Small factories that load machines, pick parts and assemble light products need a compact six-axis robot arm that can work beside a person's bench. The parts weigh up to 4 kg with the gripper. The arm stands on the floor or on a machine frame, indoors, for two shifts a day, among dust and with regular wiping down.

Hoses and wires hanging outside an arm catch on fixtures, so power, signals and air must run inside it as far as the forearm. Twelve signal lines and two 4 mm air hoses must be available there. The tool's own lines must then be able to pass through the middle of the wrist.

The arm must hold its load when power fails. If control fails at full speed, it must not drive its own links into each other. The controller stands in a separate cabinet.

The maker machines, turns, grinds, cuts gears, welds, works sheet metal and assembles in house. It buys castings of all common kinds, forgings, extrusions, plastic and rubber mouldings, coatings, electronics and standard drive components.

| Item | Target or limit |
|---|---|
| Yearly volume | 1,500 |
| Payload | 4 kg |
| Reach, shoulder axis to wrist centre | 545 mm |
| Mass without controller | 32 kg at most |
| Base rotation | at least 300° in all |
| Wrist tilt | at least 200° in all |
| Speed of base, shoulder and elbow | at least 400°/s |
| Speed of the three wrist axes | at least 500°/s |
| Repeatability | ±0.03 mm |
| Clear way through the wrist | at least 8 mm |
| Supply to controller | 220 V, single phase |
| Floor mounting | four M10 bolts on 140 x 150 mm, two 6 mm dowels |
| Tool mounting | six M4 on a 54 mm circle, 45 mm centring boss, 3 mm pin |
| Overrun at full speed with 4 kg | base, shoulder, elbow and wrist tilt stop before castings meet |

## Design

**Lengths and torque**

I start with the arm stretched out level, because that loads the shoulder most. An upper arm of 270 mm and a forearm of 275 mm, set 20 mm above the elbow axis, give 270 + √(275² + 20²) = 545.7 mm. The tool face lies another 75 mm out. There 4 kg makes 39.2 N x 0.62 m = 24 N m at the shoulder. The links bring the total to about 66 N m; the same sum gives about 25 at the elbow, both by estimate.

Every joint gets a servo motor with a spring brake, to hold the load when power fails. Each also gets a strain wave reducer, whose crossed roller bearing carries the next link. A planetary gearbox has backlash, which would act on the full 620 mm: one arc minute is already 0.18 mm.

The ratings below are the lower of the reducer's own and what the motor delivers through 70% efficiency.

| Joint | Steady need, N m | Rated / peak, N m |
|---|---|---|
| J1 base | none, its axis is vertical | 39 / 98 |
| J2 shoulder | 66 | 71 / 178 |
| J3 elbow | 25 | 31 / 73 |
| J4 roll | 4.4, wrist tilted 90° | 14 / 34 |
| J5 tilt | 4.4 | 10 / 30 |
| J6 tool | 3.9, load 100 mm off its axis | 5.4 / 18 |

The 4.4 N m is 2.9 from the payload at 75 mm and at most 1.5 from the 2.1 kg wrist. J1 needs torque only to accelerate. With an estimated 3.4 kg m² stretched out, 98 N m gives 29 rad/s², so it reaches 400°/s in 0.24 s.

J2 has a 400 W motor on the joint's own axis, inside the upper arm's barrel, and an 80:1 reducer. A belt stage would put the 60 mm motor beside the axis, where the cables have to climb. At 460°/s the motor turns at 460/6 x 80 = 6,133 rpm, within its 6,500.

**Keeping the middle free for cables**

A motor on the J1 axis would block the way up. I stand it beside the axis, below the reducer, let it drive through a belt, and lead the harness through the hollow reducer in an acetal sleeve of 23 mm bore. At J2 the harness passes round the motor's encoder: the liner is 73 mm inside and the encoder cap 44 mm, which leaves (73 - 44)/2 = 14.5 mm for a bundle of about 12.6. At J3 it goes through a hollow journal opposite the reducer. At J4 it runs through a thin aluminium sleeve of 16 mm bore, with 0.8 mm between the sleeve and the spinning input shaft.

For J6, the simple choice is a motor in the wrist. That motor is 105.5 mm long, more than the 75 mm from tilt axis to tool face, and its wires would have to flex at J5. I lay both wrist motors across the forearm instead, so no wire crosses J5. J6 is driven by a belt to a shaft on the tilt axis, then a mitre pair, then a 25:30 spur pair whose pinion lies 22 mm off centre. That frees the centre for a fixed steel tube of 10 mm bore. Play of 0.05 mm at the mitre gears' 10 mm radius is 0.29°, and the 1.2 x 50 reduction behind them brings it to 0.005° at the tool. The spur pair's 0.08 mm at the wheel's 12 mm radius adds 0.008°.

**Forks that open**

Shoulder and upper arm are both forks, with a reducer on one side and a thin bearing on the other. A one-piece shoulder fails on assembly: the arm with its reducer is 163 mm wide and the cheeks stand 145 mm apart. The elbow has the same trouble, since it is 124 mm wide over its hubs and the reducer's output leaves 114. So each link is two castings, split 31 mm to the cable side of the middle and joined by four M5 screws and two dowels. One dowel sits in a slot, so that scatter between the holes can't jam the joint. The thin bearings are free to slide along their journals, so they don't strain the reducers.

The eight structural castings are A356, gravity die cast round sand cores, treated to T6 and milled. Milling from solid would turn most of each block into chips at 1,500 a year. Pressure die casting needs steel cores that pull out, and the base's room is 149 mm across above a 133 mm opening. Walls are about 5.5 mm, with 1.2° of draft and 1.5 mm of stock on machined faces.

Covers are moulded PC-ABS, 2 mm thick on the forearm and 3.2 mm elsewhere, because the harness slides on some of those. Under them lie 0.5 mm die-cut gaskets. Motor plates are laser-cut steel with slots for belt tension. At J1 the plate is an investment casting whose two ears the belt draws onto shims. Shims and screws face a window in the base, so that belt can be set with the robot bolted down.

**Running into the ends**

A runaway joint can reach the end of its travel before its brake has stopped it, so J1, J2, J3 and J5 end on moulded polyurethane buffers of 55 to 65 Shore D; nitrile rubber is rarely that hard. J1 is the awkward one. A 110 mm buffer at 64 mm radius covers 98°, so fixed buffers would eat the rotation. I let a steel dog slide in a track between two buffers; a pin on the turning ring meets it at ±171°. J2 lands on pads in the shoulder's saddle, over ribs. J4 and J6 have no hard stop.

At 450°/s, or 7.85 rad/s, the outstretched tool face moves at 7.85 x 0.62 = 4.9 m/s. A fence with an interlocked gate must keep people at the bench out of reach, which costs floor space.

**Wiring, assembly and service**

One socket on the rear panel carries motor phases, brakes and encoder signals in separate modules, with the brake module between the other two. The harness is one piece, and its wires are tied on both sides of every joint they cross.

Assembly goes upward. The J1 stop goes into the base, then the reducer with ring and shoulder half. The upper arm half follows with both its drives, then the elbow. The cable halves close the forks. The J4 drive, forearm, harness, wrist and wrist motors come next, and the covers last. Notches at every joint mark zero for the encoders. The cell that keeps their turn counts sits behind the rear panel.

**Check against the brief**

The model that follows lacks two things I ask for: the safety monitor holds up its release, the harness's replacement interval only the first delivery. Release also waits for the calculation of J2's moment and for the dust and wiping test. The fence belongs to each workplace and must stand before the arm runs there.

| Target | Verdict |
|---|---|
| Volume 1,500 | not shown yet; dies and moulds suit it, but the machine and assembly hours have to be worked out |
| Payload 4 kg | holding not proven, even with the load's centre at the tool face; J2 is tightest, 66 of 71 N m by estimate. Before release its moment must be calculated from the parts' masses; above 71 it needs a stronger motor. Two-shift duty to be tested |
| Reach 545 mm | met, 545.7 |
| Mass 32 kg | met by estimate, about 28 kg; my budget was 24.5 |
| Base rotation 300° | met, 340° |
| Wrist tilt 200° | met, 240° |
| Main axes 400°/s | met, 450, 460 and 520 |
| Wrist axes 500°/s | met, 560, 560 and 800 |
| Repeatability ±0.03 mm | to be tested |
| Way through wrist 8 mm | met, 10 |
| Lines inside to the forearm | met, twelve wires and two 4 mm hoses |
| Load held at power failure | to be tested; every motor has a spring brake |
| 220 V supply | to be tested with the controller, which is designed separately; the motors are for 200 V and total 1,300 W |
| Floor and tool mountings | met: four 11 mm holes on 140 x 150 mm and two 6 mm dowel holes; six M4 on 54 mm, a 45 mm boss and a 3 mm pin hole |
| Dust and wiping down | open: the covers have gaskets, but the 0.5 mm gap under J1's turning ring has no seal; a dust and wiping test must settle before release whether it needs one |
| Overrun | missed in some poses: with J4 rolled, or the arm folded low, the forearm can meet the upper arm or shoulder before any buffer. A safety monitor separate from the motion control must watch all joint angles, slow the arm near these poses and cut its power in time for the brakes; the braking distances have to be worked out. At the buffers themselves, to be tested, compound included |

Some weak spots remain. By estimate J2 has 5 N m to spare, which would allow the load's centre about 125 mm beyond the tool face. Its reducer supplier must confirm 6,133 rpm; some greased units stop at 5,600, which still covers 400°/s. The harness twists hard in the short J4 passage and is a wear part, and only the controller guards it there. Torn, it could put motor voltage on a forearm without earth, so the safety monitor must also cut J4's power early enough for its brake to stop it within its range, and a twist test must set when the harness is replaced. The forearm folds fully only with J4 level, so the controller has to interlock the two. Tools with a large inertia about J5 need a lower speed for its small buffers. After a full-speed crash the dowel holes need inspection.

design.py (build123d, millimetres) builds the pieces and their assembly, and ends with product, the parts list, where each made piece names the folder of its shop programs. Its other words: bodies: what moves as one, the first standing still; joins: how the copies of a body hold; joints: a tree, each at 0 in the pose drawn; after: joints that move first; stops: copies that meet at the end of a range; couples: gears, screws, belts and cables; cables: drawn only; order: each copy with the way it comes from, and how far; show: about six seconds of the product at work; stands: false if it is held, hung or bolted down; mounted: what a wall, door or bench holds; yearly: how many are made in a year; spec: the ratings, loads, sizes and flows of such a product; drives: what moves each axis; tools: tool points with their payload; harnesses: wires and cables with their ends, holds and runs, cut to length. Part 1 of 4:

FILE: design.py
"""Six-axis industrial arm with a hollow wrist: 4 kg payload, 545 mm reach."""
import math
from collections import namedtuple
from functools import cache

from build123d import *


# ---------------------------------------------------------------- Axes
# The forearm points to -x. Drives lie on the +y side, cables on the -y side. Each link is drawn about its own joint.
J2_HEIGHT, UPPER_ARM, ELBOW_OFFSET, FOREARM, WRIST = 340, 270, 20, 275, 75
J3_HEIGHT = J2_HEIGHT + UPPER_ARM
J4_HEIGHT = J3_HEIGHT + ELBOW_OFFSET
ORIGIN = {"base": (0, 0, 0), "shoulder": (0, 0, J2_HEIGHT), "upper arm": (0, 0, J2_HEIGHT), "elbow": (0, 0, J3_HEIGHT),
          "forearm": (0, 0, J4_HEIGHT), "wrist": (-FOREARM, 0, J4_HEIGHT), "flange": (-FOREARM, 0, J4_HEIGHT)}
RANGES = {1: (-170, 170), 2: (-120, 110), 3: (-65, 195), 4: (-190, 190), 5: (-120, 120), 6: (-360, 360)}
# The forearm folds between the upper arm's cheeks only when level. So the controller lets J4 roll while J3 is within J4_FREE,
# and lets J3 go past that only with J4 within J4_LEVEL degrees of 0 or 180.
J4_FREE, J4_LEVEL = (-58, 190), 2
# J1, J2, J3 and J5 meet their buffers within a degree past the range; J4 and J6 end in the controller
STOP_PINS, STOP_REACH = {1: (12, 28), 5: (6, 16)}, {1: 9.5, 5: 4.5}  # each pin, and how far it stands out
STOP_AT = {1: (64, 180), 3: (57, 175), 5: (31, 180)}  # radius and angle of the pin, or at J3 of the elbow's lug
STOP_GROOVES, OVERTRAVEL = {1: (12, 20), 5: (8, 5)}, {2: 0.4, 3: 0.4, 5: 0.4}  # width and depth; free degrees past the range
MARK, MARK_DEPTH, MARK_LENGTH = 4, 1.5, 5
WAYS = {"+x": (1, 0, 0), "-x": (-1, 0, 0), "+y": (0, 1, 0), "-y": (0, -1, 0), "+z": (0, 0, 1), "-z": (0, 0, -1)}
CENTRE, AT_J3, AT_J4, AT_J5 = [(0, 0)], [(0, UPPER_ARM)], [(0, ELBOW_OFFSET)], [(-FOREARM, 0)]

# ---------------------------------------------------------------- Shop sizes
WALL, STOCK, PRINT = 5.5, 1.5, 16  # cast wall, machining stock, length of a core print
DRAFT = math.tan(math.radians(1.2))
COVER_WALL, COVER_SEAT, GASKET = 2, 3, 0.5  # moulded wall, plastic under a screw's head, gasket
GUIDE_WALL = 3.2  # of the covers that the moving harness slides on
LEAD, BLEND = 0.4, 3  # lead-in chamfer of seats, spigots and shafts; radius where cast shapes meet
PITCH = {3: 0.5, 4: 0.7, 5: 0.8, 6: 1, 12: 1}
CLEAR = {3: 3.4, 4: 4.5, 5: 5.5, 6: 6.6}
HEAD = {3: 5.5, 4: 7, 5: 8.5, 6: 10}  # ISO 4762
HEX_KEY = {3: 2.5, 4: 3, 5: 4, 6: 5}
COUNTERBORE = {3: 6, 4: 8, 5: 9.5}
SUNK_HEAD, COUNTERSINK = 2.24, {3: 6.9}  # ISO 10642: the head in diameters, and its seat


def polar(r, angle, centre=(0, 0)):
    return centre[0] + r * math.cos(math.radians(angle)), centre[1] + r * math.sin(math.radians(angle))


def arc_angle(length, r):
    return math.degrees(length / r)


def bolt_circle(d, count, start=0, centre=(0, 0)):
    return [polar(d / 2, start + 360 * k / count, centre) for k in range(count)]


def paired(*points):
    """Each point and its mirror image across the second axis."""
    return [(side * u, v) for u, v in points for side in (-1, 1)]


def shifted(points, by):
    return [(u + by[0], v + by[1]) for u, v in points]


def symmetric(right, *crown):
    """A whole outline from its right half."""
    return right + list(crown) + [(-u, v, r) for u, v, r in right[::-1]]


def oblong(u0, u1, v0, v1, r):
    """The corner circles of a rounded rectangle."""
    return [(u0 + r, v0 + r, r), (u1 - r, v0 + r, r), (u1 - r, v1 - r, r), (u0 + r, v1 - r, r)]


# ---------------------------------------------------------------- Bought drives
# Length and mass include brake, oil seal and encoder. Length and sockets are measured back from the flange's face; the shafts are ordered cut to their reach.
Motor = namedtuple("Motor", "watts torque amps frame length flange pilot pcd screw holes shaft reach brake sockets cap cap_length grams coded")
MOTOR_400 = Motor(400, 1.27, 2.5, 60, 117.5, 7, 50, 70, 5, 4, 14, 16, 29.5, 82, 44, 18, 1560, False)  # as long as a braked MINAS A6 MHMF04
MOTOR_200 = Motor(200, 0.64, 1.5, 60, 116, 7, 50, 70, 5, 4, 14, 18, 36, 106, 44, 18, 1160, True)  # as long as a braked MSMF02
MOTOR_100 = Motor(100, 0.32, 1.1, 40, 105.5, 4, 30, 46, 4, 2, 8, 13, 34, 72, 36, 12, 640, False)  # as long as a braked MHMF01
MOTOR_100_CODED = MOTOR_100._replace(coded=True)
MOTOR_100_FLAT = Motor(100, 0.32, 1.1, 60, 81, 6, 50, 70, 4, 4, 8, 20, 21.5, 54, 44, 18, 820, False)  # as long as a braked MQMF01
MOTOR_PILOT, SOCKET_BLOCK, SOCKET_SPACING = 2.5, (9.5, 30, 12), 14
# The power and encoder plugs and the widths of their sockets. Of two motors in one room, one is coded: its plugs are too wide for the other.
MOTOR_PLUGS = {False: {"Micro-Fit 2x3": 10.4, "JST GH 7": 10.6}, True: {"Micro-Fit 2x4": 13.4, "JST GH 8": 11.8}}
KEY, FLAT = 5, 0.5  # DIN 6885 key on 14 mm shafts; depth of the flat on smaller ones
END_THREAD, END_WASHER, HUB_WEB = 12, (6.4, 18, 1.6), 4  # in the end of a 14 mm shaft; ISO 7093 M6; under the screw in the J2 wave generator

# Flange: od, ft thick, n screws of size m on pcd. Body: on the input side, depth long. Nose: on the output side.
# Output: outd across, outz above the flange's input face, on threads of size om on opcd. Input: its end is ind across, at z = -end.
Reducer = namedtuple("Reducer", "kind ratio rated peak od ft pcd n m fixing body depth nose outz outd opcd on om shaft bore ind end ipcd grams")
R1 = Reducer("hollow unit 25", 50, 39, 98, 115, 9, 102, 12, 4, "tapped", 90, 27.5, 90, 21, 76, 57, 12, 4, 35, 29, 42, 33.5, 35.5, (1428, 420, 200))
R2 = Reducer("short high-torque unit 25", 80, 82, 178, 107, 8, 97, 12, 4, "plain", 80, 3, 0, 30, 86, 77, 16, 4, 26, 14, 26, 8, 0, (420, 760, 130))
R3 = Reducer("high-torque shaft unit 20", 50, 33, 73, 95, 8, 84, 12, 3, "sunk", 70, 14, 70, 21, 62, 46, 8, 4, 20, 0, 14, 31, 0, (620, 280, 100))
R4 = Reducer("hollow unit 17", 50, 16, 34, 84, 7, 74, 12, 3, "sunk", 64, 28.5, 64, 20, 54, 40, 12, 3, 24, 19, 32, 35.5, 25.5, (680, 200, 100))
R5 = Reducer("high-torque unit 14", 80, 10, 30, 70, 6, 62, 8, 3, "sunk behind", 0, 0, 52, 27, 44, 31, 6, 3, 12, 0, 6, 8.5, 0, (210, 160, 30))
R6 = Reducer("hollow wrist unit 14", 50, 5.4, 18, 84, 17, 77, 12, 3, "sunk", 54, 7, 0, 18, 62, 54, 6, 3, 18, 14, 17, 16.5, 0, (360, 200, 22))
OUTPUT_THREAD, NOSE_BACK, OUTPUT_PILOT = 8, 3, 2  # thread depth; the nose ends short of the output face; depth of a link's pilot
O_RINGS, MOTOR_O_RING, O_SQUEEZE = {R2: (84, 1.5), R6: (69, 1)}, (54, 1.5), 0.2  # for the two units that are open to their castings, and under the J2 motor
EFFICIENCY, OVERLOAD = 0.7, 3  # of belt and reducer together; a motor's peak over its rated torque

Belt = namedtuple("Belt", "pitch width teeth driven driver")
B1, B3, B4, B5, B6 = Belt(5, 9, 46, 32, 20), Belt(5, 9, 88, 28, 20), Belt(3, 6, 67, 40, 32), Belt(3, 6, 96, 24, 32), Belt(3, 6, 126, 24, 32)
BELT_LAND, BELT_BACK, TOOTH_SINK, TOOTH_R, GROOVE_R = 0.12, 0.25, 0.23, 0.29, 0.32  # HTD profile, in pitches


def pitch_radius(pitch, teeth):
    return pitch * teeth / (2 * math.pi)


def centres(belt):
    """The distance between the shafts at which a belt is taut."""
    r1, r2 = pitch_radius(belt.pitch, belt.driven), pitch_radius(belt.pitch, belt.driver)
    free = belt.pitch * belt.teeth - math.pi * (r1 + r2)
    return (free + math.sqrt(free ** 2 - 8 * (r1 - r2) ** 2)) / 4


J2_BEARING, J3_BEARING, J5_BEARING, GEAR_BEARING = (80, 100, 10), (50, 65, 7), (40, 52, 7), (6, 13, 5)
HEAVY_PLATE, PLATE, TENSION = 5, 4, 3  # motor plates' thicknesses and their travel in the slots
USER_BODY, USER_FLANGE, USER_PITCH = (16, 7), (34, 20, 1.5), 26  # socket of the user lines
TOOTHED_WASHER, EARTH_RING, SPRING_WASHER, EARTH_THREAD = (4.3, 8, 0.5), 0.8, (4.1, 7.6, 0.9), 9.5  # under an earth screw, from the face up
TIE_SHEET, TIE_PITCH, TIE_FOOT, TIE_TONGUE, TIE_OFFSET = 2.5, 11, (20, 10), 10, 8
TIE_SHORT, TIE_LONG, TIE_FLAT = 26, 52, 33  # tongue lengths
TIE_SLOT, TIE_SLOTS = (5.5, 2.5), (3.5, 13.5)  # for a 3.6 mm cable tie, from the tongue's end
TIE_PAD = (7, 12, 1)  # between the slots of the long bracket; it keeps the unbraided J4 wires off the steel's edges
TIE_ACROSS, TIE_UPRIGHT = paired((TIE_PITCH / 2, 0)), [(0, -TIE_PITCH / 2), (0, TIE_PITCH / 2)]

# ---------------------------------------------------------------- Base
FOOT_X, FOOT_Y, FOOT_H, FOOT_R = 82, 87, 16, 9
FOOT_HOLES, FOOT_DOWELS = paired((70, -75), (70, 75)), [(-72, -52), (-72, 52)]  # for M10 bolts and 6 mm dowels
COLUMN_R, COLUMN_TOP_R, BASE_TOP, BASE_FLOOR = 81, 76.5, 171, 11
J1_SEAT, DECK, WELL_D, FIXTURE_HOLES = 165, 155, 141, bolt_circle(100, 3, 45)
SIDE_FACE, SIDE_SHEET = -84, 2.5
SIDE_BOSS = [(-41, -4, 7), (41, -4, 7), (33, 121, 12), (0, 6.5, 131), (-33, 121, 12)]
SIDE_PLATE = [(-40, 22, 5), (40, 22, 5), (33, 121, 9.5), (0, 6.5, 128.5), (-33, 121, 9.5)]
SIDE_SCREWS, SIDE_LEDGE = paired((39, 23), (34.5, 122)), 104
SIDE_WINDOW = symmetric([(34, 36, 6), (35, SIDE_LEDGE - 5, 5), (32.8, SIDE_LEDGE + 2, -2), (27.8, 125, 3)], (0, 6.5, 124.5))  # it shows the J1 belt and the motor plate's screws
REAR_FACE, REAR_SHEET, REAR_FRAME = 117, 4, 10
REAR_BOX = [(-57, -4, 8), (57, -4, 8), (50, 141, 8), (0, -60, 215), (-50, 141, 8)]
REAR_PANEL, REAR_WINDOW, REAR_SCREWS = oblong(-54, 54, 7, 143, 7), oblong(-45, 45, 17, 131, 6), paired((48, 13.5), (48, 136.5))
BOTTOM_RECESS, BOTTOM_SHEET, BOTTOM_X, BOTTOM_R, BOTTOM_OPEN_R = 5.5, 3, 50, 71, 66.5
BOTTOM_SCREWS = paired((42, -75), (42, 75))
MAIN_SOCKET, MAIN_CUTOUT, MAIN_FLANGE, LEVER_RIVET = (-20, 77), (35, 86), 4, (25, 19)
MAIN_SCREWS = shifted(paired((16, -51.5), (16, 51.5)), MAIN_SOCKET)  # heavy-duty housing, size 16 B: 103 x 32
REAR_AIR, REAR_USER = [(13, 118), (34, 118)], (27, 96)
INSERT_BACK, INSERT_FRONT, PANEL_EARTH = -8, 26, (5.5, 103)  # from the panel's face; the panel's earth screw
# Han-Modular, size 16 B: a frame with four slots, and at either end a leading earth contact with its screw
MODULE_FRAME, MODULE_SLOT, SOCKET_EARTHS = (33, 80), (29, 14.65), {"socket": (0, 35), "motor": (0, -35)}
Module = namedtuple("Module", "sold_as slots at grid pitch socket grams")  # at: its middle, in slots; contacts across and along, and their pitch
MODULES = {"Power module": Module("double module, 20 crimp contacts, 500 V 16 A", 2, 1, (4, 5), (6.4, 5.4), 3, 40),
           "Brake module": Module("module, 12 crimp contacts, 250 V 10 A", 1, -0.5, (6, 2), (4.4, 5.4), 2.6, 15),
           "Signal module": Module("screened module, 27 crimp contacts, 32 V 4 A", 1, -1.5, (9, 3), (2.6, 2.8), 1.2, 30)}
BOARD, BOARD_AT, STANDOFF = (64, 40, 1.6), (23, 52), 8
BOARD_HOLES, HOLDER_AT, HOLDER_PEGS = paired((28, 8)), (0, -10), [(-23.2, 6), (23.2, -6)]
BOARD_POSTS = [(BOARD_AT[0] + v, BOARD_AT[1] + u) for u, v in BOARD_HOLES]
J1_MOTOR, J1_MOTOR_FACE, J1_BELT = (0, -centres(B1)), 120.5, 131
BOTTOM_PLUG_D = 55  # the J1 encoder's cap ends in the hollow of a plug in the bottom plate
# The belt draws the motor plate's two ears onto packs of slotted shims, which set its tension. Screws and shims face the window.
# The ears hang on an apron in front of the motor, below the access plate's screws.
J1_EAR, J1_EAR_DROP, BELT_SHIM = (9, 14, 5), 10, (8, 14, 1.5)  # width, height, thickness; from the motor's face down to the screws
J1_APRON, J1_MOTOR_PLAY, J1_ROOM_R = 3.5, 0.5, 6
J1_PLATE_SCREWS = paired((35, J1_MOTOR_FACE - J1_EAR_DROP))
J1_EAR_FRONT = J1_MOTOR[1] - MOTOR_400.frame / 2
J1_EAR_SEAT = J1_EAR_FRONT + J1_EAR[2] + BELT_SHIM[2]
BASE_TIE, EARTH_POINT, EARTH_FACE = (40, 26), (-32, 27), 104
# The J1 pin meets the post of a dog at 171 degrees. The dog's long foot and the two buffers lie in a track that a keeper closes,
# so the dog can't tip nor a buffer buckle; a buffer fills the track when it is 30% shorter.
STOP_R, TRACK_FLOOR, TRACK_WALL = STOP_AT[1][0], J1_SEAT - STOP_GROOVES[1][1], 6.5
DOG_FOOT, DOG_POST, DOG_ROOT = (72, 11.4, 16.4), (8, 6, 29.5), (16, 19)  # along the track, across it, height; length and height of the post's root
J1_BUFFER, BUFFER_END = (110, 10, 14), 12.2  # likewise; its round end grips in the track's
KEEPER_R, KEEPER, KEEPER_RECESS, KEEPER_END = 62.4, (15.4, 3), (16, 3.15), 148  # width and thickness; its inner edge lies under the reducer's flange
KEEPER_SLOT, KEEPER_SCREWS = (6.8, 41), [polar(STOP_R, side * (KEEPER_END - 2)) for side in (-1, 1)]  # width, degrees each way
MARK_PAD, MARK_SCREWS = 80, [(0, 159), (0, 165.5)]  # two screws hold the zeroing key's guide
RING_D, RING_BOTTOM, RING_TOP, RING_SPIGOT = 149, 171.5, 184, (46, 4)
RING_HUB, RING_RECESS = (108, 10), 3.5  # the hub stands into the shoulder and takes the reducer's nose; the recess below takes its flange and the dog's post
RING_SCREWS = [polar(STOP_R, -18 + 36 * k) for k in range(7)]
STOP_TRAVEL = 0.25  # the spigot centres the shoulder, and the stop pin clocks it in a radial slot
J1_SLEEVE, COLLAR = (27, 23, 36, 78), 3  # outside, bore, collar, length

# ---------------------------------------------------------------- Shoulder
SPLIT = -31  # shoulder and upper arm are each two castings that meet here
SHOULDER_BOTTOM, SHOULDER_FLOOR = RING_TOP - J2_HEIGHT, -145
HUB_ROOM, HUB_ROOF, HUB_BOSS = RING_HUB[0] + 1, SHOULDER_BOTTOM + RING_HUB[1] + 0.05, (120, -138.5)  # the floor rises over the J1 ring's hub: diameter and top
SHOULDER_GAP, SHOULDER_WEB, SHOULDER_SEAM, SHOULDER_FAR = 72.5, 80, 92, 102
FORK_R, SHOULDER_EDGE = 10, 4.5  # radii between saddle and cheeks, and along the edge of both
# Side outlines as circles (x, z, r; a negative r is hollow), by distance from the middle: head, chin, heel, waist.
SHOULDER_ROWS = {0: [(0, 0, 61), (-14, -151, 61.5), (23, -155, 52.5), (103, -70, -58)],
                 30: [(0, 0, 60.4), (-11, -139, 60.5), (19, -151, 50.5), (103, -70, -59)],
                 55: [(0, 0, 59.5), (-11, -120, 55), (12, -138, 45), (107, -72, -64)],
                 73: [(0, 0, 58.8), (-13, -108, 49), (9, -123, 38), (118, -76, -76)],
                 83: [(0, 0, 58.4), (-15.5, -100, 44), (9.3, -112.5, 33.3), (128.6, -80, -88)],
                 SHOULDER_SEAM: [(0, 0, 58), (-18, -92, 39), (9.5, -102, 29), (139, -84, -100)]}
SHOULDER_CHEEK = SHOULDER_ROWS[SHOULDER_SEAM]
SHOULDER_FORK = [(-110, -70, 16), (-1, -109, -32), (110, -141, 16), (110, 90, 16), (-110, 90, 16)]
SHOULDER_COVER_SCREWS = [(0, 52), (-51.5, 5), (-50, -63), (-4, -125), (34, -77), (51.5, -8)]
SHOULDER_BEVEL = [(0, 0), (4, 0.6), (8, 3), (12, 7.2), (15.5, 12.5)]  # height above the rim, step inward
SHOULDER_BOLTS, SHOULDER_DOWELS = [(-59, -127), (55, -138), (-40, -93), (12, -95)], [(-57, -92), (36, -117)]
BOLT_RELIEFS, RELIEF_FLOOR = [(-74, -129), (-61.5, -127.5), (69, -132), (57.3, -137)], -48  # no feather edges at two counterbores
SPLIT_GRIP, SPLIT_BOSS, DOWEL = 11, 16, (5, 12)
# Two ISO 8734 dowels are pressed into each drive half. The cable half takes the first in a reamed hole, and the second in a slot that points at that hole.
DOWEL_PRESS, DOWEL_TRAVEL = 0.02, 0.5  # interference; room each way along the slot
LUGS, LUG_D = paired((40, -142)), 13  # tapped for the transport bracket
VENT = (0, -125)
VENT_BOSS = (14, 7)  # behind the vent screw's seat: diameter, and length of thread
# Both J2 pads stand on the drive half, each in a pocket over a rib, as near the reducer as the saddle allows. The front one (-1) is upright;
# the rear one (1) is square to the saddle, and is measured along it from its crest and across from the split
POCKET_AT, POCKET, POCKET_FLOOR, POCKET_R, POCKET_WALL = (-54, 20), (17, 74), -94, 8, 4
REAR_POCKET_AT, REAR_POCKET_WIDTH, REAR_POCKET_DEPTH, REAR_RIB = (28, 54), 20, 8, oblong(31, 36, -10, 56, 2)
PAD, PAD_SCREWS, PAD_SCREW = oblong(-7, 7, -35, 35, 6), [(0, -24), (0, 12)], 3
PAD_FLOOR, PAD_WALL, PAD_BLANK = 3, 10.5, 32  # pad under a screw's head; wall under a pad; height before the arm's shape is taken off
SHOULDER_TIE, CHEEK_TIE, CHEEK_EARTH, CHEEK_TIE_LEVEL = (-10, -92), (-30, -66), (18, -60), -85

# ---------------------------------------------------------------- Upper arm
ARM_HALF, ARM_GAP, POD_FLOOR, ARM_SEAM, ARM_EDGE = 71, 68, 79, 94, 2.4
ARM_SIDE = [(0, 0, 58.5), (209, 15, -150), (31, 117, 52.5), (0, UPPER_ARM, 52.5), (-222, 138, -200)]
POD = [(31, 117, 51), (0, UPPER_ARM, 51), (-222, 138, -201.5)]
POD_BLEND = [(ARM_HALF - 0.5, 5), (ARM_HALF + 3, 2.4), (ARM_HALF + 9, 1), (ARM_HALF + 18, 0.2)]  # y, drop of the lower end
ARM_FORK = [(-110, 100, 16), (-35, 119, 22), (5, 159, -7), (50, 136, -30), (130, 140, 16), (130, 360, 16), (-110, 360, 16)]
ARM_COVER_SCREWS = [(-7, 314), (-30, 220), (-13.5, 136), (40, 73), (69, 150), (53, 229)]
ARM_BEVEL = [(0, 0), (4, 0.7), (8, 3.6), (11.5, 8.5), (15.5, 17)]
ARM_CROWN, ARM_CROWN_R = 14.5, 260
ARM_COVER_STUDS = [(-27, 283), (17, 296)]
ARM_BOLTS, ARM_DOWELS = [(-22, 72), (56, 62), (15, 155), (52, 155)], [(-34, 45), (74, 117)]
J2_SEAT, J2_MOTOR_FACE, J3_SEAT, J3_BELT = 62, 51, 67, 93
J3_LEAN = 13  # of the belt, from upright
J3_MOTOR = polar(centres(B3), J3_LEAN - 90, AT_J3[0])
J3_WINDOW = [(-25, -26, 7), (25, -26, 7), (16, 23, 16), (-25, 32, 7)]  # the motor comes out through it
J3_PLATE_SLOTS = [(-26, 43), (14, 43), (-40, -4)]
ARM_RIB = [(-32, 74, 3), (62, 55, 3)]  # carries the front J2 pad's blow across the arm
ARM_HAUNCH = [(44, 59.5, 1), (61, 56, 1), (74, 93.5, 1)]  # leads the rear pad's blow from the wall into that rib, clear of the J3 motor
ARM_TIE, POD_TIE, POD_EARTH, POD_TIE_LEVEL = (-9, 60), (-4, 157), (-2, 116), -81
POD_WINDOW = [(25, 84, 12), (44, 104, 16), (44, 122, 16), (20, 122, 16)]
JOURNAL_FLANGE, J2_JOURNAL, J3_JOURNAL = 3, (94, 87, 76), (66, 59, 44)  # flange, bolt circle, bore
J3_JOURNAL_SEAT, LINER_WALL, LINER_COLLAR, LINER_PRESS = -83, {2: 1.5, 3: 2}, 3, 0.1
LINER_NOSE, LINER_BARB = {2: 1, 3: 2}, (0.4, 0.15)  # what stands past the journal; the barb's height over the bore, and its land
BARB_PLAY, BARB_SEAT_EDGE = 0.15, 0.1  # end play; the bore's edge is only broken where the barb catches

# ---------------------------------------------------------------- Elbow
ELBOW_HALF, ELBOW_EDGE, ELBOW_REAR, ELBOW_TOP, ELBOW_BOTTOM = 44, 13, 46, 64, -65
ELBOW_SIDE = [(-17, ELBOW_BOTTOM + 18, 18), (70, ELBOW_BOTTOM + 18, 18), (70, ELBOW_TOP - 16, 16), (-29.5, ELBOW_TOP - 16, 16), (-5.5, -18, 40)]
NEAR_HUB_D, FAR_HUB_D, ELBOW_NEAR, ELBOW_FAR, NECK_D = 88, 86, -66.5, 57.5, 86
J4_SEAT, J4_MOTOR_FACE, J4_BELT = -47, -2, -11
J4_MOTOR = (0, ELBOW_OFFSET - centres(B4))
J4_PLATE_Y, J4_LEDGE_R = 33.3, 4  # the plate's screws lie between the flat motor and the walls
J4_PLATE_SCREWS = paired((J4_PLATE_Y, -33), (J4_PLATE_Y, -42.5))
ELBOW_TIE, ELBOW_TIE_LEVEL, ELBOW_EARTH, ELBOW_EARTH_LEVEL = (-25, 35.5), 26, (-33, 6.5), 42
CAP_SCREWS = paired((35, ELBOW_BOTTOM + 10), (35, ELBOW_TOP - 10))
CAP_ROWS = [(0, 0, 0), (12, 0.5, 3), (24, 1.4, 9), (33, 3.6, 16), (38, 8, 20)]  # height, step inward, drop of the top
ELBOW_PAD, EYE_SEAT, EYE_COLLAR, EYE_SHANK = (-12, 0), ELBOW_TOP + 3, 20, 13  # for an eye bolt DIN 580 M6
# The J3 stop lies on the reducer's side: a lug cast on the elbow's hub meets a buffer on either face of a block cast on the cheek.
J3_BUFFER, J3_STOP_Y, J3_LUG_HALF, J3_LUG_Y = (16, 22, 18), 56.7, 20, (44.5, 66.5)  # radial, axial, length; its middle; degrees

# ---------------------------------------------------------------- Forearm
FOREARM_SIDE = [(-FOREARM, 0, 47), (-91, -23, 24), (-91, 23, 24)]
FOREARM_GAP, FOREARM_SEAM, FORK_ROOT = 43, 52, -204
FOREARM_NECK, FOREARM_NECK_D, FOREARM_BACK = -57, 80, -76
FOREARM_WEB, FOREARM_PADS, FOREARM_MOTOR_FACE, WRIST_BELT = 34, 42, 50.5, 59.5
FOREARM_COVER_SCREWS = [(x, z) for x in (-280, -183, -90) for z in (-41, 41)]
FOREARM_BEVEL = [(0, 0), (3.5, 1), (7, 4.2), (10.5, 8.4), (14, 13)]
COVER_RECESS, COVER_RECESS_SIZE = (-226, 0), (20, 14)
J5_MOTOR, J6_MOTOR = (centres(B5) - FOREARM, 0), (centres(B6) - FOREARM, 0)
WRIST_PLATE_SLOTS = [(10, -36), (10, 36)]
AIR_PORTS, USER_PORT, PORT_FACE, PORT_INSIDE = [(-163, -12.5), (-163, 12.5)], (-136, 0), 49, 39
# The J4 sleeve's collar is pressed into the forearm, in line with the reducer's pilot. It runs 0.8 clear of the input shaft, and 100 N at its mouth bends it 0.1.
J4_SLEEVE, J4_COLLAR, SLEEVE_MOUTH = (17.4, 16, 28, 69), 7, (24, 4.5, 10)  # as the J1 sleeve; the mouth ring's outside, grip and length
SLEEVE_EDGE, SLEEVE_KNURL = 0.15, 0.15  # chamfers of its thin end, and depth of the knurl there, which holds the mouth ring when that is warm
ELBOW_MOUTH = (15, 0, 7)  # of an air elbow
ACCESS_D = 50  # for the driver that reaches the J4 output
FOREARM_TIE, FOREARM_EARTH = (-87, -16.5), (-88, -19)
CLIP_SCREW = (-177, 0)  # for a user's hose clip

# ---------------------------------------------------------------- Wrist
WRIST_HALF, WRIST_R, WRIST_FRONT_D, J6_SEAT = 41.5, 38, 86, -46
GEAR_MODULE, WHEEL_TEETH, PINION_TEETH, GEAR_WIDTH, GEAR_START, BACKLASH = 0.8, 30, 25, 6, 30, 0.04
LAY = -GEAR_MODULE * (WHEEL_TEETH + PINION_TEETH) / 2  # y of the pinion shaft
MITRE_TEETH, MITRE_R, MITRE_FRONT, MITRE_SCREW, MITRE_HUB = 20, 10, 7.5, 13.7, 17  # from the cones' apex
# A pack of shims behind each mitre gear sets the mesh to 0.05 of backlash. Either shaft comes out with its bearings while the other, and the J5 bearing, stay in.
GEAR_SHIM = (6, 8, 1)
MITRE_BACK = MITRE_HUB + GEAR_SHIM[2]
GEAR_SLEEVE_D, GEAR_SLEEVE_LENGTH, SLEEVE_SCREW, MITRE_ROOM = 23, 11, 4.5, 23  # a set screw from the wrist's underside holds the sleeve on its seat's floor
J5_JOURNAL_END, J5_JOURNAL_SCREWS = -54.5, bolt_circle(31, 3)
# A buffer's round end grips in either end of the J5 stop's groove, and the forearm's cheek covers it. The pin lands in a hollow of its face.
J5_BUFFER, J5_BUFFER_END, J5_BUFFER_HOLLOW = (9, 7, 4.8), 8.2, 1.5  # along the groove from the pin, across it, height
# The tube is pressed onto a shoulder in a seat that is reamed in line with the J6 reducer's. A bearing in the tool flange centres its far end, next to the seal.
TUBE_SEAT, TUBE_BOSS, TUBE_LEAD = (19, 36), 20, (0.6, 2.2)  # mouth and floor; a 15 degree cone leads the seal's lip on
WRIST_TUBE, TUBE_BEARING, LIP_SEAL = (12, 1, 110), (12, 21, 5), (12, 19, 5)
FLANGE_D, FLANGE_BOSS, FLANGE_BORE, FLANGE_SPIGOT = 63, (45, 7), 26, (30, 2)
SLIP, CLOSE, PRESS, PIN_PRESS, LIGHT_PRESS = 0.04, 0.02, 0.05, 0.03, 0.01  # play of a spigot, and of a hub or a dowel's slot; interference of rings, stop pins and miniature bearings


# ================================================================ Outlines and plain bodies
def level(axis, height):
    """The plane across an axis. Its two coordinates are (y, z), (x, z) or (x, y)."""
    return {"x": Plane.YZ.offset(height), "y": Plane.XZ.offset(-height), "z": Plane.XY.offset(height)}[axis[-1]]


def frame(way, height, point=(0, 0), x=None):
    """A place on that plane whose z looks along way."""
    return Location(Plane(level(way, height).from_local_coords(point), WAYS.get(x, x) or level(way, 0).x_dir, WAYS[way]))


def tangent(first, second, inset=0):
    """The ends of the straight from one circle (u, v, r) to the next."""
    (a, ra), (b, rb) = [(Vector(u, v), r - inset) for u, v, r in (first, second)]
    heading = math.atan2((b - a).Y, (b - a).X) + math.asin((ra - rb) / (b - a).length)
    out = Vector(math.sin(heading), -math.cos(heading))
    return a + out * ra, b + out * rb


def outline(circles, inset=0):
    """A closed run of arcs and tangents, anticlockwise round circles (u, v, r)."""
    runs = [tangent(a, b, inset) for a, b in zip(circles, circles[1:] + circles[:1])]
    edges = []
    for (p, q), (following, _) in zip(runs, runs[1:] + runs[:1]):
        edges += [Edge.make_line(p, q), Edge.make_tangent_arc(q, q - p, following)]
    return Wire(edges)


def lofted(axis, rows, ruled=False):
    """A body through rows of (height, circles, inset)."""
    return Solid.make_loft([level(axis, h) * outline(circles, inset) for h, circles, inset in rows], ruled or len(rows) == 2)


def prism(axis, h0, h1, circles, inset=0):
    return Solid.extrude(level(axis, h0) * Face(outline(circles, inset)), Vector(WAYS["+" + axis]) * (h1 - h0))


def rods(axis, h0, h1, d, points=CENTRE, draft=0):
    """Round bosses from h0 to h1, d across at h1 and wider toward h0 by the draft."""
    way, length = ("+" if h1 > h0 else "-") + axis, abs(h1 - h0)
    one = Solid.make_cone(d / 2 + draft * length, d / 2, length) if draft else Solid.make_cylinder(d / 2, length)
    return [frame(way, h0, p) * one for p in points]


def slab(axis, h0, h1):
    return prism(axis, h0, h1, oblong(-500, 500, -500, 500, 1))


def rounded_ends(solid, radius):
    """The body with the rims of its two faces across y rounded."""
    ends = solid.faces().filter_by(Axis.Y).sort_by(Axis.Y)
    return solid.fillet(radius, [*ends[0].edges(), *ends[-1].edges()])


def blended(body, *others, mode=Mode.ADD, radius=BLEND, above=-math.inf):
    """The body with the others added or cut away, and the edges where they meet rounded."""
    with BuildPart() as casting:
        add(body)
        add(list(others), mode=mode)
        fillet([edge for edge in new_edges(body, *others, combined=casting.part) if edge.center().Z > above], radius)
    return casting.part


def fork(circles, half, radius, grow=0):
    """The room between two cheeks, drafted toward the split."""
    rows = [(y, circles, -grow - DRAFT * lean) for y, lean in ((-half, -2 * SPLIT), (SPLIT, half - SPLIT), (half, 0))]
    return rounded_ends(lofted("y", rows, ruled=True), radius)


# ================================================================ Machined features
# The tool comes from way and cuts from top to bottom, both measured along that axis. rough: the size as cast or as cut before.
# face: all between two corners; bore: milled round; seat: fine bored, with a lead-in; slot: an end mill's path; guide: a slot with finished flanks;
# groove: its path along an arc through three points; ring: its path round the circle between two points; lead: a lead-in alone;
# drill: pointed; spot: flat-bottomed; ream: to size; socket: a spot that is reamed; tap: bottom is the end of the thread.
Cut = namedtuple("Cut", "kind name way top bottom d points rough", defaults=(CENTRE, 0))
DRILL_POINT = math.tan(math.radians(20)) / 2  # length of a 140 degree point, in diameters
TAP_RUNOUT, REAM_RUNOUT, REAM_STOCK = 2, 1, 0.2  # pitches under a thread; mm under a reamer; mm left for it


def sign(way):
    return 1 if way[0] == "+" else -1


def tapped(name, way, top, d, points, depth=None):
    return Cut("tap", name, way, top, top - sign(way) * (depth or 2 * d + 0.5), d, points)


@cache
def hole_shape(kind, d, depth):
    r = d / 2
    if kind in ("tap", "ream"):
        core, past = (d - PITCH[d], TAP_RUNOUT * PITCH[d]) if kind == "tap" else (d - REAM_STOCK, REAM_RUNOUT)
        side = [(r, 0), (r, -depth), (core / 2, -depth), (core / 2, -depth - past), (0, -depth - past - core * DRILL_POINT)]
    elif kind == "seat":
        side = [(r + LEAD, 0), (r, -LEAD), (r, -depth), (0, -depth)]
    elif kind == "lead":
        side = [(r + LEAD, 0), (r + LEAD - depth, -depth), (0, -depth)]
    else:
        side = [(r, 0), (r, -depth), (0, -depth - d * DRILL_POINT * (kind == "drill"))]
    return revolved([(0, 0), *side])


def revolved(profile):
    """A body turned about z from (radius, z) corners."""
    return Solid.revolve(Face(Wire.make_polygon([(r, 0, z) for r, z in profile])), 360, Axis.Z)


def removed(cut):
    """The metal that one feature takes away."""
    axis, depth = cut.way[1], abs(cut.top - cut.bottom)
    if cut.kind == "face":
        (u0, v0), (u1, v1) = cut.points
        return [prism(axis, cut.top, cut.bottom, oblong(u0, u1, v0, v1, 0.5))]
    if cut.kind in ("slot", "guide"):
        return [prism(axis, cut.top, cut.bottom, [(*a, cut.d / 2), (*b, cut.d / 2)]) for a, b in zip(cut.points[::2], cut.points[1::2])]
    if cut.kind == "groove":
        with BuildSketch(level(axis, cut.top)) as path:
            SlotArc(Edge.make_three_point_arc(*cut.points), cut.d)
        return [Solid.extrude(path.sketch.face(), Vector(WAYS[cut.way]) * -depth)]
    if cut.kind == "ring":
        mean = math.dist(*cut.points)
        return [frame(cut.way, cut.bottom) * ring(mean - cut.d, mean + cut.d, depth)]
    return [frame(cut.way, cut.top, p) * hole_shape(cut.kind, cut.d, depth) for p in cut.points]


def machined(blank, cuts):
    with BuildPart() as piece:
        add(blank)
        for cut in cuts:
            add(removed(cut), mode=Mode.SUBTRACT, clean=False)
    return piece.part


def cast(outside, *cores):
    with BuildPart() as casting:
        add(outside)
        for core in cores:
            add(core, mode=Mode.SUBTRACT)
    return casting.part


def flange_holes(r, centre=(0, 0)):
    return bolt_circle(r.pcd, r.n, 180 / r.n * (r is R6), centre)


def arc_points(j, start, end, centre=(0, 0)):
    return [polar(STOP_AT[j][0], angle, centre) for angle in (start, (start + end) / 2, end)]


def stop_groove(j, way, top, start, end, centre=(0, 0)):
    """An arc groove between the centres of its round ends."""
    width, depth = STOP_GROOVES[j]
    return Cut("groove", "stop groove", way, top, top - sign(way) * depth, width, arc_points(j, start, end, centre))


def zero_mark(j, way, top, r, angle, centre=(0, 0), length=MARK_LENGTH, depth=MARK_DEPTH):
    """A notch in a rim of radius r."""
    return Cut("slot", f"zero mark of J{j}", way, top, top - sign(way) * length, MARK, [polar(r + out, angle, centre) for out in (MARK, MARK / 2 - depth)])


def earth_boss(way, seat, point, face=13):
    return [Cut("spot", "earth boss", way, seat + 2 * sign(way), seat, face, [point]), tapped("earth screw", way, seat, 4, [point], EARTH_THREAD)]


def user_screws(centre, angle):
    return bolt_circle(USER_PITCH, 2, angle, centre)


def output_holes(r, start=0):
    return bolt_circle(r.opcd, r.on, start)


# ================================================================ Base
BUFFER_SPAN = arc_angle(J1_BUFFER[0] - STOP_GROOVES[1][0] / 2, STOP_R)  # from its face to the centre of its round end
J1_TRACK_END = arc_angle(DOG_FOOT[0] / 2 + 0.2, STOP_R) + BUFFER_SPAN
J1_TRACK = stop_groove(1, "+z", J1_SEAT, -J1_TRACK_END, J1_TRACK_END)

@cache
def base_outside():
    foot, plan = oblong(-FOOT_X, FOOT_X, -FOOT_Y - 2, FOOT_Y, FOOT_R), oblong(-100, REAR_FACE + 4.5, SIDE_FACE - 4.2, 100, 5)
    drafted = lofted("z", [(-STOCK, plan, 0), (160, plan, 160 * DRAFT)])
    column = revolved([(0, 0), (COLUMN_R - 0.5, 0), (COLUMN_TOP_R, BASE_TOP + STOCK), (0, BASE_TOP + STOCK)])
    for boss in (prism("y", 0, -100, SIDE_BOSS), prism("x", 0, 130, REAR_BOX)):
        column = blended(column, boss & drafted, above=BASE_FLOOR)
    with BuildPart() as base:
        add(lofted("z", [(-STOCK, foot, 0), (FOOT_H, foot, 0.6)]))
        fillet(base.edges().group_by(Axis.Z)[-1], 1)
        add(column)
        mark = oblong(72, MARK_PAD + 1, -6, 6, 2)  # pad of the J1 zero mark
        add(lofted("z", [(150, mark, -0.5), (BASE_TOP + STOCK, mark, 0)]))
    return base.part


@cache
def base_core():
    with BuildPart() as core:
        add(revolved([(0, BASE_FLOOR), (COLUMN_R - WALL - 1, BASE_FLOOR), (COLUMN_TOP_R - WALL + 0.5, DECK), (0, DECK)]))
        fillet(core.edges().filter_by(GeomType.CIRCLE), 4)
        add(prism("x", 30, REAR_FACE - REAR_FRAME, REAR_BOX, WALL) & slab("z", BASE_FLOOR, DECK - 3))
        add(removed(J1_TRACK._replace(bottom=TRACK_FLOOR - TRACK_WALL, d=J1_TRACK.d + 2 * TRACK_WALL)), mode=Mode.SUBTRACT)  # rib under the stop's track
        add(removed(J1_TRACK._replace(top=BASE_TOP, bottom=TRACK_FLOOR + STOCK, d=J1_TRACK.d - 2 * STOCK)))
        add(prism("z", -PRINT, SIDE_LEDGE - 10, oblong(-32.5, 32.5, -80, -30, 5)))  # motor bay
        add(rods("z", -PRINT, 20, 2 * BOTTOM_OPEN_R))
        add(prism("y", -50, SIDE_FACE - PRINT, SIDE_WINDOW))
        add(prism("x", 90, REAR_FACE + PRINT, REAR_WINDOW))
        add(prism("x", EARTH_FACE - 8, EARTH_FACE + STOCK, [(*EARTH_POINT, 5), (EARTH_POINT[0], 5, 5)]), mode=Mode.SUBTRACT)  # earth lug
        add(rods("z", DECK - 5, BASE_TOP, R1.body - 2 * STOCK))
        add(rods("z", J1_SEAT + STOCK, BASE_TOP + PRINT, WELL_D - 2 * STOCK))
    return core.part


BASE_JIG = [Cut("drill", "fixture holes", "+z", J1_SEAT + 2, TRACK_FLOOR - TRACK_WALL - 1, 5, FIXTURE_HOLES), tapped("mark's pad", "+x", MARK_PAD + 2, 3, MARK_SCREWS, 9)]
BASE_CUTS = [
    Cut("face", "mounting face", "-z", -STOCK, 0, 0, [(-90, -95), (130, 95)]),
    Cut("face", "recess of the bottom plate", "-z", 0, BOTTOM_RECESS, 0, [(-BOTTOM_X, -95), (BOTTOM_X, 95)]),
    Cut("bore", "round of that recess", "-z", 0, BOTTOM_RECESS, 2 * BOTTOM_R, rough=2 * BOTTOM_OPEN_R),
    Cut("spot", "reducer screw seats", "-z", TRACK_FLOOR - TRACK_WALL - 1, DECK + 1, 10, flange_holes(R1)),
    tapped("bottom plate", "-z", BOTTOM_RECESS, 4, BOTTOM_SCREWS, 6.5),
    Cut("ream", "dowel holes", "-z", 0, 9, 6, FOOT_DOWELS),
    Cut("drill", "bolt holes", "-z", 0, FOOT_H + 0.5, 11, FOOT_HOLES),
    Cut("face", "top rim", "+z", BASE_TOP + STOCK, BASE_TOP, 0, [(-85, -85), (85, 85)]),
    Cut("bore", "reducer well", "+z", BASE_TOP, J1_SEAT, WELL_D, rough=R1.body - 2 * STOCK),
    Cut("seat", "J1 reducer", "+z", J1_SEAT, DECK - 1, R1.body, rough=R1.body - 2 * STOCK),
    Cut("drill", "reducer screws", "+z", J1_SEAT, DECK, CLEAR[4], flange_holes(R1)),
    Cut("ring", "recess of the keeper", "+z", J1_SEAT, J1_SEAT - KEEPER_RECESS[1], KEEPER_RECESS[0], paired((KEEPER_R, 0))),
    J1_TRACK,
    tapped("keeper", "+z", J1_SEAT - KEEPER_RECESS[1], 3, KEEPER_SCREWS, 8),
    zero_mark(1, "+z", BASE_TOP, MARK_PAD, 0, length=MARK_DEPTH, depth=6),
    Cut("slot", "face of the mark's pad", "+z", BASE_TOP, 155.5, 12, [(MARK_PAD + 6, -14), (MARK_PAD + 6, 14)]),
    Cut("face", "datum edge", "-y", -FOOT_Y - 3, -FOOT_Y, 0, [(-90, -5), (90, 60)]),
    Cut("face", "access window", "-y", -FOOT_Y - 1, SIDE_FACE, 0, [(-70, FOOT_H + 0.5), (70, 142)]),
    tapped("access plate", "-y", SIDE_FACE, 4, SIDE_SCREWS),
    Cut("slot", "seats of the motor plate", "-y", SIDE_FACE, J1_EAR_SEAT, 10, [p for x, z in J1_PLATE_SCREWS for p in ((x, SIDE_LEDGE - 6), (x, z + 2.5), (0.7 * x, z + 2.5), (x, z + 2.5))]),
    tapped("motor plate", "-y", J1_EAR_SEAT, 4, J1_PLATE_SCREWS, 13),
    Cut("face", "rear window", "+x", REAR_FACE + 5, REAR_FACE, 0, [(-70, -5), (70, 160)]),
    Cut("spot", "earth lug", "+x", EARTH_FACE + 2, EARTH_FACE, 16, [EARTH_POINT]),
    tapped("earth screw", "+x", EARTH_FACE, 4, [EARTH_POINT], EARTH_THREAD),
    tapped("rear panel", "+x", REAR_FACE, 4, REAR_SCREWS)]


def make_base():
    return machined(cast(base_outside(), base_core()), BASE_JIG + BASE_CUTS)


# ================================================================ Shoulder
def shoulder_rows():
    return sorted({side * y: circles for y, circles in SHOULDER_ROWS.items() for side in (-1, 1)}.items())


def pad_place(side):
    """The underside of a J2 pad, on the floor of its pocket."""
    if side < 0:
        return Pos(*POCKET_AT, POCKET_FLOOR)
    crest, foot = tangent(*SHOULDER_FORK[1:3], -DRAFT * (SHOULDER_GAP - SPLIT))
    along = (foot - crest).normalized()
    return Location(Plane((crest.X, SPLIT, crest.Y), (along.X, 0, along.Y), (-along.Y, -DRAFT, along.X))) * Pos(*REAR_POCKET_AT, -REAR_POCKET_DEPTH)


@cache
def shoulder_skin():
    bowl = lofted("y", [(y, circles, 0) for y, circles in shoulder_rows()])
    lugs = [lug for side, reach in ((-1, SHOULDER_SEAM), (1, SHOULDER_FAR)) for lug in rods("y", side * 45, side * (reach - 0.5), LUG_D, LUGS, DRAFT)]
    forked = blended(blended(bowl, *lugs), fork(SHOULDER_FORK, SHOULDER_GAP, FORK_R), mode=Mode.SUBTRACT, radius=SHOULDER_EDGE)
    with BuildPart() as skin:
        add(forked)
        add(lofted("y", [(SHOULDER_SEAM + h * (SHOULDER_FAR - SHOULDER_SEAM), SHOULDER_CHEEK, i) for h, i in ((0, 0), (0.4, 1.5), (0.75, 5), (1, 10))]))
        add(lofted("y", [(-SHOULDER_SEAM, SHOULDER_CHEEK, 0), (-SHOULDER_SEAM - STOCK, SHOULDER_CHEEK, 0.1)]))
        with BuildSketch(Plane.YZ):  # the underside, with its stock and draft
            Polygon((-100, SHOULDER_BOTTOM - 0.5), (-100, -250), (100, -250), (100, SHOULDER_BOTTOM - 0.5), (0, SHOULDER_BOTTOM - 3), align=None)
        extrude(amount=100, both=True, mode=Mode.SUBTRACT)
    return skin.part


@cache
def shoulder_room():
    def inside(y, circles):
        lift = 7 * (y / SHOULDER_SEAM) ** 2  # keeps the wall where the bowl leans out
        return [(x, z + lift * (k in (1, 2)), r) for k, (x, z, r) in enumerate(circles)]

    with BuildPart() as room:
        add(lofted("y", [(y, inside(y, circles), WALL) for y, circles in shoulder_rows()]))
        add(prism("y", -SHOULDER_SEAM, -SHOULDER_SEAM - PRINT, inside(SHOULDER_SEAM, SHOULDER_CHEEK), WALL))
        add(fork(SHOULDER_FORK, SHOULDER_WEB + STOCK, 14, WALL), mode=Mode.SUBTRACT)
        add(slab("z", -260, SHOULDER_FLOOR), mode=Mode.SUBTRACT)
        add(rods("z", SHOULDER_FLOOR, HUB_BOSS[1], HUB_BOSS[0], draft=DRAFT), mode=Mode.SUBTRACT)
        add(rods("z", SHOULDER_FLOOR, HUB_BOSS[1], STOP_PINS[1][0] + 6, [polar(*STOP_AT[1])], DRAFT), mode=Mode.SUBTRACT)  # over the J1 stop pin
        add(prism("y", 60, 100, oblong(-80, 80, -52, 80, 5)), mode=Mode.SUBTRACT)  # hub of the J2 reducer
        add(rods("y", SPLIT - SPLIT_GRIP - 4, SPLIT + SPLIT_BOSS, 17, SHOULDER_BOLTS[2:] + SHOULDER_DOWELS), mode=Mode.SUBTRACT)
        add(rods("y", -78, SPLIT + SPLIT_BOSS, 19, SHOULDER_BOLTS[:2]), mode=Mode.SUBTRACT)
        add(rods("y", -SHOULDER_WEB + 3, -SHOULDER_SEAM - PRINT, 12, SHOULDER_COVER_SCREWS), mode=Mode.SUBTRACT)
        add(prism("y", -SHOULDER_WEB, CHEEK_TIE_LEVEL - STOCK, [(*p, 5) for p in shifted(TIE_UPRIGHT, CHEEK_TIE)]), mode=Mode.SUBTRACT)
        add(rods("y", -SHOULDER_WEB, CHEEK_TIE_LEVEL - STOCK, 11, [CHEEK_EARTH]), mode=Mode.SUBTRACT)
    return room.part


def half_of(body, side, past=STOCK):
    """What lies on one side of the split, and a little past it."""
    with BuildPart() as half:
        add(body)
        add(slab("y", SPLIT - side * past, side * 200), mode=Mode.INTERSECT)
    return half.part


@cache
def shoulder_core(side):
    with BuildPart() as core:
        add(half_of(shoulder_room(), side, PRINT))
        if side < 0:
            add(rods("y", -SHOULDER_SEAM, -SHOULDER_GAP + 8, J2_BEARING[0] - 2 * STOCK))
        else:
            x, z = SHOULDER_TIE
            add(prism("y", SPLIT - PRINT, SPLIT + 10, oblong(x - 11, x + 11, z - 5, -76, 3)), mode=Mode.SUBTRACT)
            u, v, w = (size / 2 + POCKET_WALL for size in (*POCKET, REAR_POCKET_WIDTH))
            add(pad_place(1) * prism("z", -PAD_WALL, 14, oblong(-w, w, -v, v, POCKET_R)), mode=Mode.SUBTRACT)
            add(prism("z", SHOULDER_BOTTOM, pad_place(1).position.Z, REAR_RIB), mode=Mode.SUBTRACT)
            add(rods("x", VENT_SEAT, VENT_SEAT + VENT_BOSS[1], VENT_BOSS[0], [VENT]), mode=Mode.SUBTRACT)
            add(pad_place(-1) * prism("z", -PAD_WALL, 14, oblong(-2 * u, u, -v, v, POCKET_R + POCKET_WALL)), mode=Mode.SUBTRACT)
            add(pad_place(-1) * prism("z", SHOULDER_BOTTOM - POCKET_FLOOR, 0, oblong(2, 7, -POCKET[1] / 2, POCKET[1] / 2, 2)), mode=Mode.SUBTRACT)  # rib down to the floor
    return core.part


@cache
def shoulder_outside(side):
    with BuildPart() as half:
        add(half_of(shoulder_skin(), side))
        if side > 0:
            add(shoulder_pocket(), mode=Mode.SUBTRACT)
    return half.part


def shoulder_pocket():
    return rods("y", SHOULDER_GAP - 1, J2_SEAT + R2.outz - STOCK, R2.outd - 2 * STOCK, draft=2 * DRAFT)[0]


def split_cuts(side, corners, bolts, dowels):
    """The joint between a link's two castings."""
    way = "-y" if side > 0 else "+y"
    face, floor = Cut("face", "split face", way, SPLIT - side * STOCK, SPLIT, 0, corners), SPLIT + side * (DOWEL[1] / 2 + (side < 0))
    if side > 0:
        return [face, Cut("ream", "dowel holes", way, SPLIT, floor, DOWEL[0] - DOWEL_PRESS, dowels), tapped("split screws", way, SPLIT, 5, bolts)]
    hole, slot = dowels
    toward = math.degrees(math.atan2(hole[1] - slot[1], hole[0] - slot[0]))
    return [face, Cut("ream", "dowel hole", way, SPLIT, floor, DOWEL[0], [hole]),
            Cut("guide", "dowel slot", way, SPLIT, floor, DOWEL[0] + CLOSE, bolt_circle(2 * DOWEL_TRAVEL, 2, toward, slot)),
            Cut("drill", "split screws", way, SPLIT, SPLIT - SPLIT_GRIP - 1, CLEAR[5], bolts)]


J2_OUTPUT, J2_SCREW_SEAT, VENT_SEAT = J2_SEAT + R2.outz, SHOULDER_FAR - 4.5, -70
SHOULDER_SECTION = [(-80, -165), (80, -70)]
PAD_HOLES, PAD_THREAD = [pad_place(side) * Pos(*p) for side in (-1, 1) for p in PAD_SCREWS], PAD_WALL + 1.5
REAR_POCKET = Cut("slot", "pocket of the rear pad", "+z", REAR_POCKET_DEPTH + 1, 0, REAR_POCKET_WIDTH,  # about that pad's underside
                  [(0, side * (POCKET[1] - REAR_POCKET_WIDTH) / 2) for side in (-1, 1)])
POCKET_PATH = shifted([(i * (POCKET[0] / 2 - POCKET_R), k * (POCKET[1] / 2 - POCKET_R)) for i, k in ((-1, -1), (-1, 1), (1, 1), (1, -1))], POCKET_AT)
SHOULDER_CUTS = [
    *split_cuts(1, SHOULDER_SECTION, SHOULDER_BOLTS, SHOULDER_DOWELS),
    tapped("tie bracket", "-y", SPLIT, 3, shifted(TIE_ACROSS, SHOULDER_TIE)),
    Cut("bore", "room for the reducer's screws", "-y", SHOULDER_GAP - 1, 75.5, 107, rough=80),
    Cut("bore", "room for the output", "-y", 75.5, J2_OUTPUT - 4, R2.outd + 2, rough=80),
    Cut("seat", "J2 output", "-y", J2_OUTPUT - 4, J2_OUTPUT, R2.outd),
    Cut("spot", "output screw heads", "+y", SHOULDER_FAR + 0.5, J2_SCREW_SEAT, COUNTERBORE[4], output_holes(R2)),
    Cut("drill", "output screws", "+y", J2_SCREW_SEAT, J2_OUTPUT - 0.5, CLEAR[4], output_holes(R2)),
    tapped("transport lugs", "+y", SHOULDER_FAR, 5, LUGS),
    Cut("face", "underside", "-z", SHOULDER_BOTTOM - 4, SHOULDER_BOTTOM, 0, [(-85, -40), (85, 85)]),
    Cut("drill", "cable way", "-z", SHOULDER_BOTTOM, HUB_BOSS[1] + 1, 25),
    Cut("bore", "room for the ring's hub", "-z", SHOULDER_BOTTOM, HUB_ROOF, HUB_ROOM, rough=25),
    Cut("seat", "ring spigot", "-z", HUB_ROOF, HUB_ROOF + RING_SPIGOT[1] + 0.15, RING_SPIGOT[0], rough=25),
    tapped("ring screws", "-z", SHOULDER_BOTTOM, 5, RING_SCREWS, 14),
    Cut("guide", "stop pin slot", "-z", SHOULDER_BOTTOM, SHOULDER_BOTTOM + 10, STOP_PINS[1][0] + CLOSE, bolt_circle(2 * STOP_TRAVEL, 2, STOP_AT[1][1], polar(*STOP_AT[1]))),
    Cut("slot", "pocket of the front pad", "+z", POCKET_FLOOR + 14, POCKET_FLOOR, 2 * POCKET_R, POCKET_PATH),
    Cut("spot", "vent screw seat", "-x", VENT_SEAT - 4, VENT_SEAT, 10, [VENT]),
    tapped("vent screw", "-x", VENT_SEAT, 4, [VENT])]
SHOULDER_SIDE_CUTS = [
    *split_cuts(-1, SHOULDER_SECTION, SHOULDER_BOLTS, SHOULDER_DOWELS),
    Cut("face", "cover face", "-y", -SHOULDER_SEAM - STOCK, -SHOULDER_SEAM, 0, [(-62, -135), (62, 62)]),
    Cut("bore", "journal flange", "-y", -SHOULDER_SEAM, -SHOULDER_WEB, J2_JOURNAL[0] + 1, rough=76),
    Cut("seat", "J2 journal", "-y", -SHOULDER_WEB, -SHOULDER_GAP + 1, J2_BEARING[0], rough=76),
    tapped("journal", "-y", -SHOULDER_WEB, 3, bolt_circle(J2_JOURNAL[1], 6), 9),
    Cut("spot", "split screw heads", "-y", -SHOULDER_SEAM, SPLIT - SPLIT_GRIP, COUNTERBORE[5], SHOULDER_BOLTS),
    Cut("slot", "edge reliefs", "-y", -SHOULDER_SEAM, RELIEF_FLOOR, 10, BOLT_RELIEFS),
    Cut("slot", "tie plate pad", "-y", CHEEK_TIE_LEVEL - 2, CHEEK_TIE_LEVEL, 12, shifted(TIE_UPRIGHT, CHEEK_TIE)),
    tapped("tie plate", "-y", CHEEK_TIE_LEVEL, 3, shifted(TIE_UPRIGHT, CHEEK_TIE)),
    *earth_boss("-y", CHEEK_TIE_LEVEL, CHEEK_EARTH),
    zero_mark(2, "+y", -SHOULDER_GAP, SHOULDER_ROWS[73][0][2], 180),
    tapped("cover", "-y", -SHOULDER_SEAM, 4, SHOULDER_COVER_SCREWS),
    tapped("transport lugs", "-y", -SHOULDER_SEAM, 5, LUGS),
    Cut("face", "underside", "-z", SHOULDER_BOTTOM - 4, SHOULDER_BOTTOM + 0.1, 0, [(-80, -85), (80, -25)]),
    Cut("bore", "room for the ring's hub", "-z", SHOULDER_BOTTOM, HUB_ROOF + 0.1, HUB_ROOM, rough=-2 * SPLIT)]


def make_shoulder():
    with BuildPart() as half:
        add(machined(cast(shoulder_outside(1), shoulder_core(1)), SHOULDER_CUTS))
        add(pad_place(1) * removed(REAR_POCKET)[0], mode=Mode.SUBTRACT, clean=False)
        add([place * hole_shape("tap", PAD_SCREW, PAD_THREAD) for place in PAD_HOLES], mode=Mode.SUBTRACT, clean=False)
    return half.part


def make_shoulder_side():
    return machined(cast(shoulder_outside(-1), shoulder_core(-1)), SHOULDER_SIDE_CUTS)


# ================================================================ Upper arm
J3_STRIKES = {side: STOP_AT[3][1] - RANGES[3][side > 0] - side * (OVERTRAVEL[3] + J3_LUG_HALF) for side in (-1, 1)}  # where the lug's faces meet the buffers
J3_BLOCK_AT = sum(J3_STRIKES.values()) / 2 + 180


def j3_block():
    def corner(side, r):
        return *polar(J3_BUFFER[2] + 2, J3_STRIKES[side] - side * 90, polar(r, J3_STRIKES[side], AT_J3[0])), 2

    plan = [corner(-1, 50), corner(-1, 65), (*polar(63, J3_BLOCK_AT, AT_J3[0]), 8), corner(1, 65), corner(1, 50)]
    return lofted("y", [(y, plan, (J3_STOP_Y - y) * DRAFT) for y in (J3_STOP_Y - J3_BUFFER[1] / 2, ARM_GAP + 1)])


def j3_buffer_place(side):
    """The underside of a J3 buffer, on a drafted face of the block."""
    strike = J3_STRIKES[side]
    x, z = polar(J3_BUFFER[2], strike - side * 90, polar(STOP_AT[3][0], strike, AT_J3[0]))
    (rx, rz), (tx, tz) = polar(1, strike), polar(1, strike + side * 90)
    return Location(Plane((x, J3_STOP_Y, z), (rx, 0, rz), (tx, -DRAFT, tz)))


def arm_body():
    near, waist = -2 * SPLIT * DRAFT, (ARM_GAP - SPLIT) * DRAFT
    rows = [(-ARM_HALF, near + 0.1), (-ARM_GAP, near), (SPLIT, waist), (ARM_GAP, 0), (ARM_HALF, ARM_EDGE)]
    return lofted("y", [(y, ARM_SIDE, inset - 0.8) for y, inset in rows], ruled=True)


@cache
def arm_skin():
    with BuildPart() as skin:
        add(arm_body())
        add(fork(ARM_FORK, ARM_GAP, 9), mode=Mode.SUBTRACT)
        x, z, r = POD[0]
        for side in (-1, 1):
            add(lofted("y", [(side * y, POD, (y - ARM_SEAM) * DRAFT) for y in (ARM_HALF - 1, ARM_SEAM + STOCK)]))
            add(Solid.make_loft([frame("-y", side * y, (x - drop / 3, z - drop), "+z") * Wire.make_circle(r - 0.3 - drop / 10) for y, drop in POD_BLEND]))
        add(rods("y", ARM_GAP + 1, J3_SEAT - STOCK, R3.od + 1, AT_J3, DRAFT))
        add(rods("y", -ARM_GAP, -ARM_HALF - STOCK, 110, draft=DRAFT))
        add(j3_block())
    return skin.part
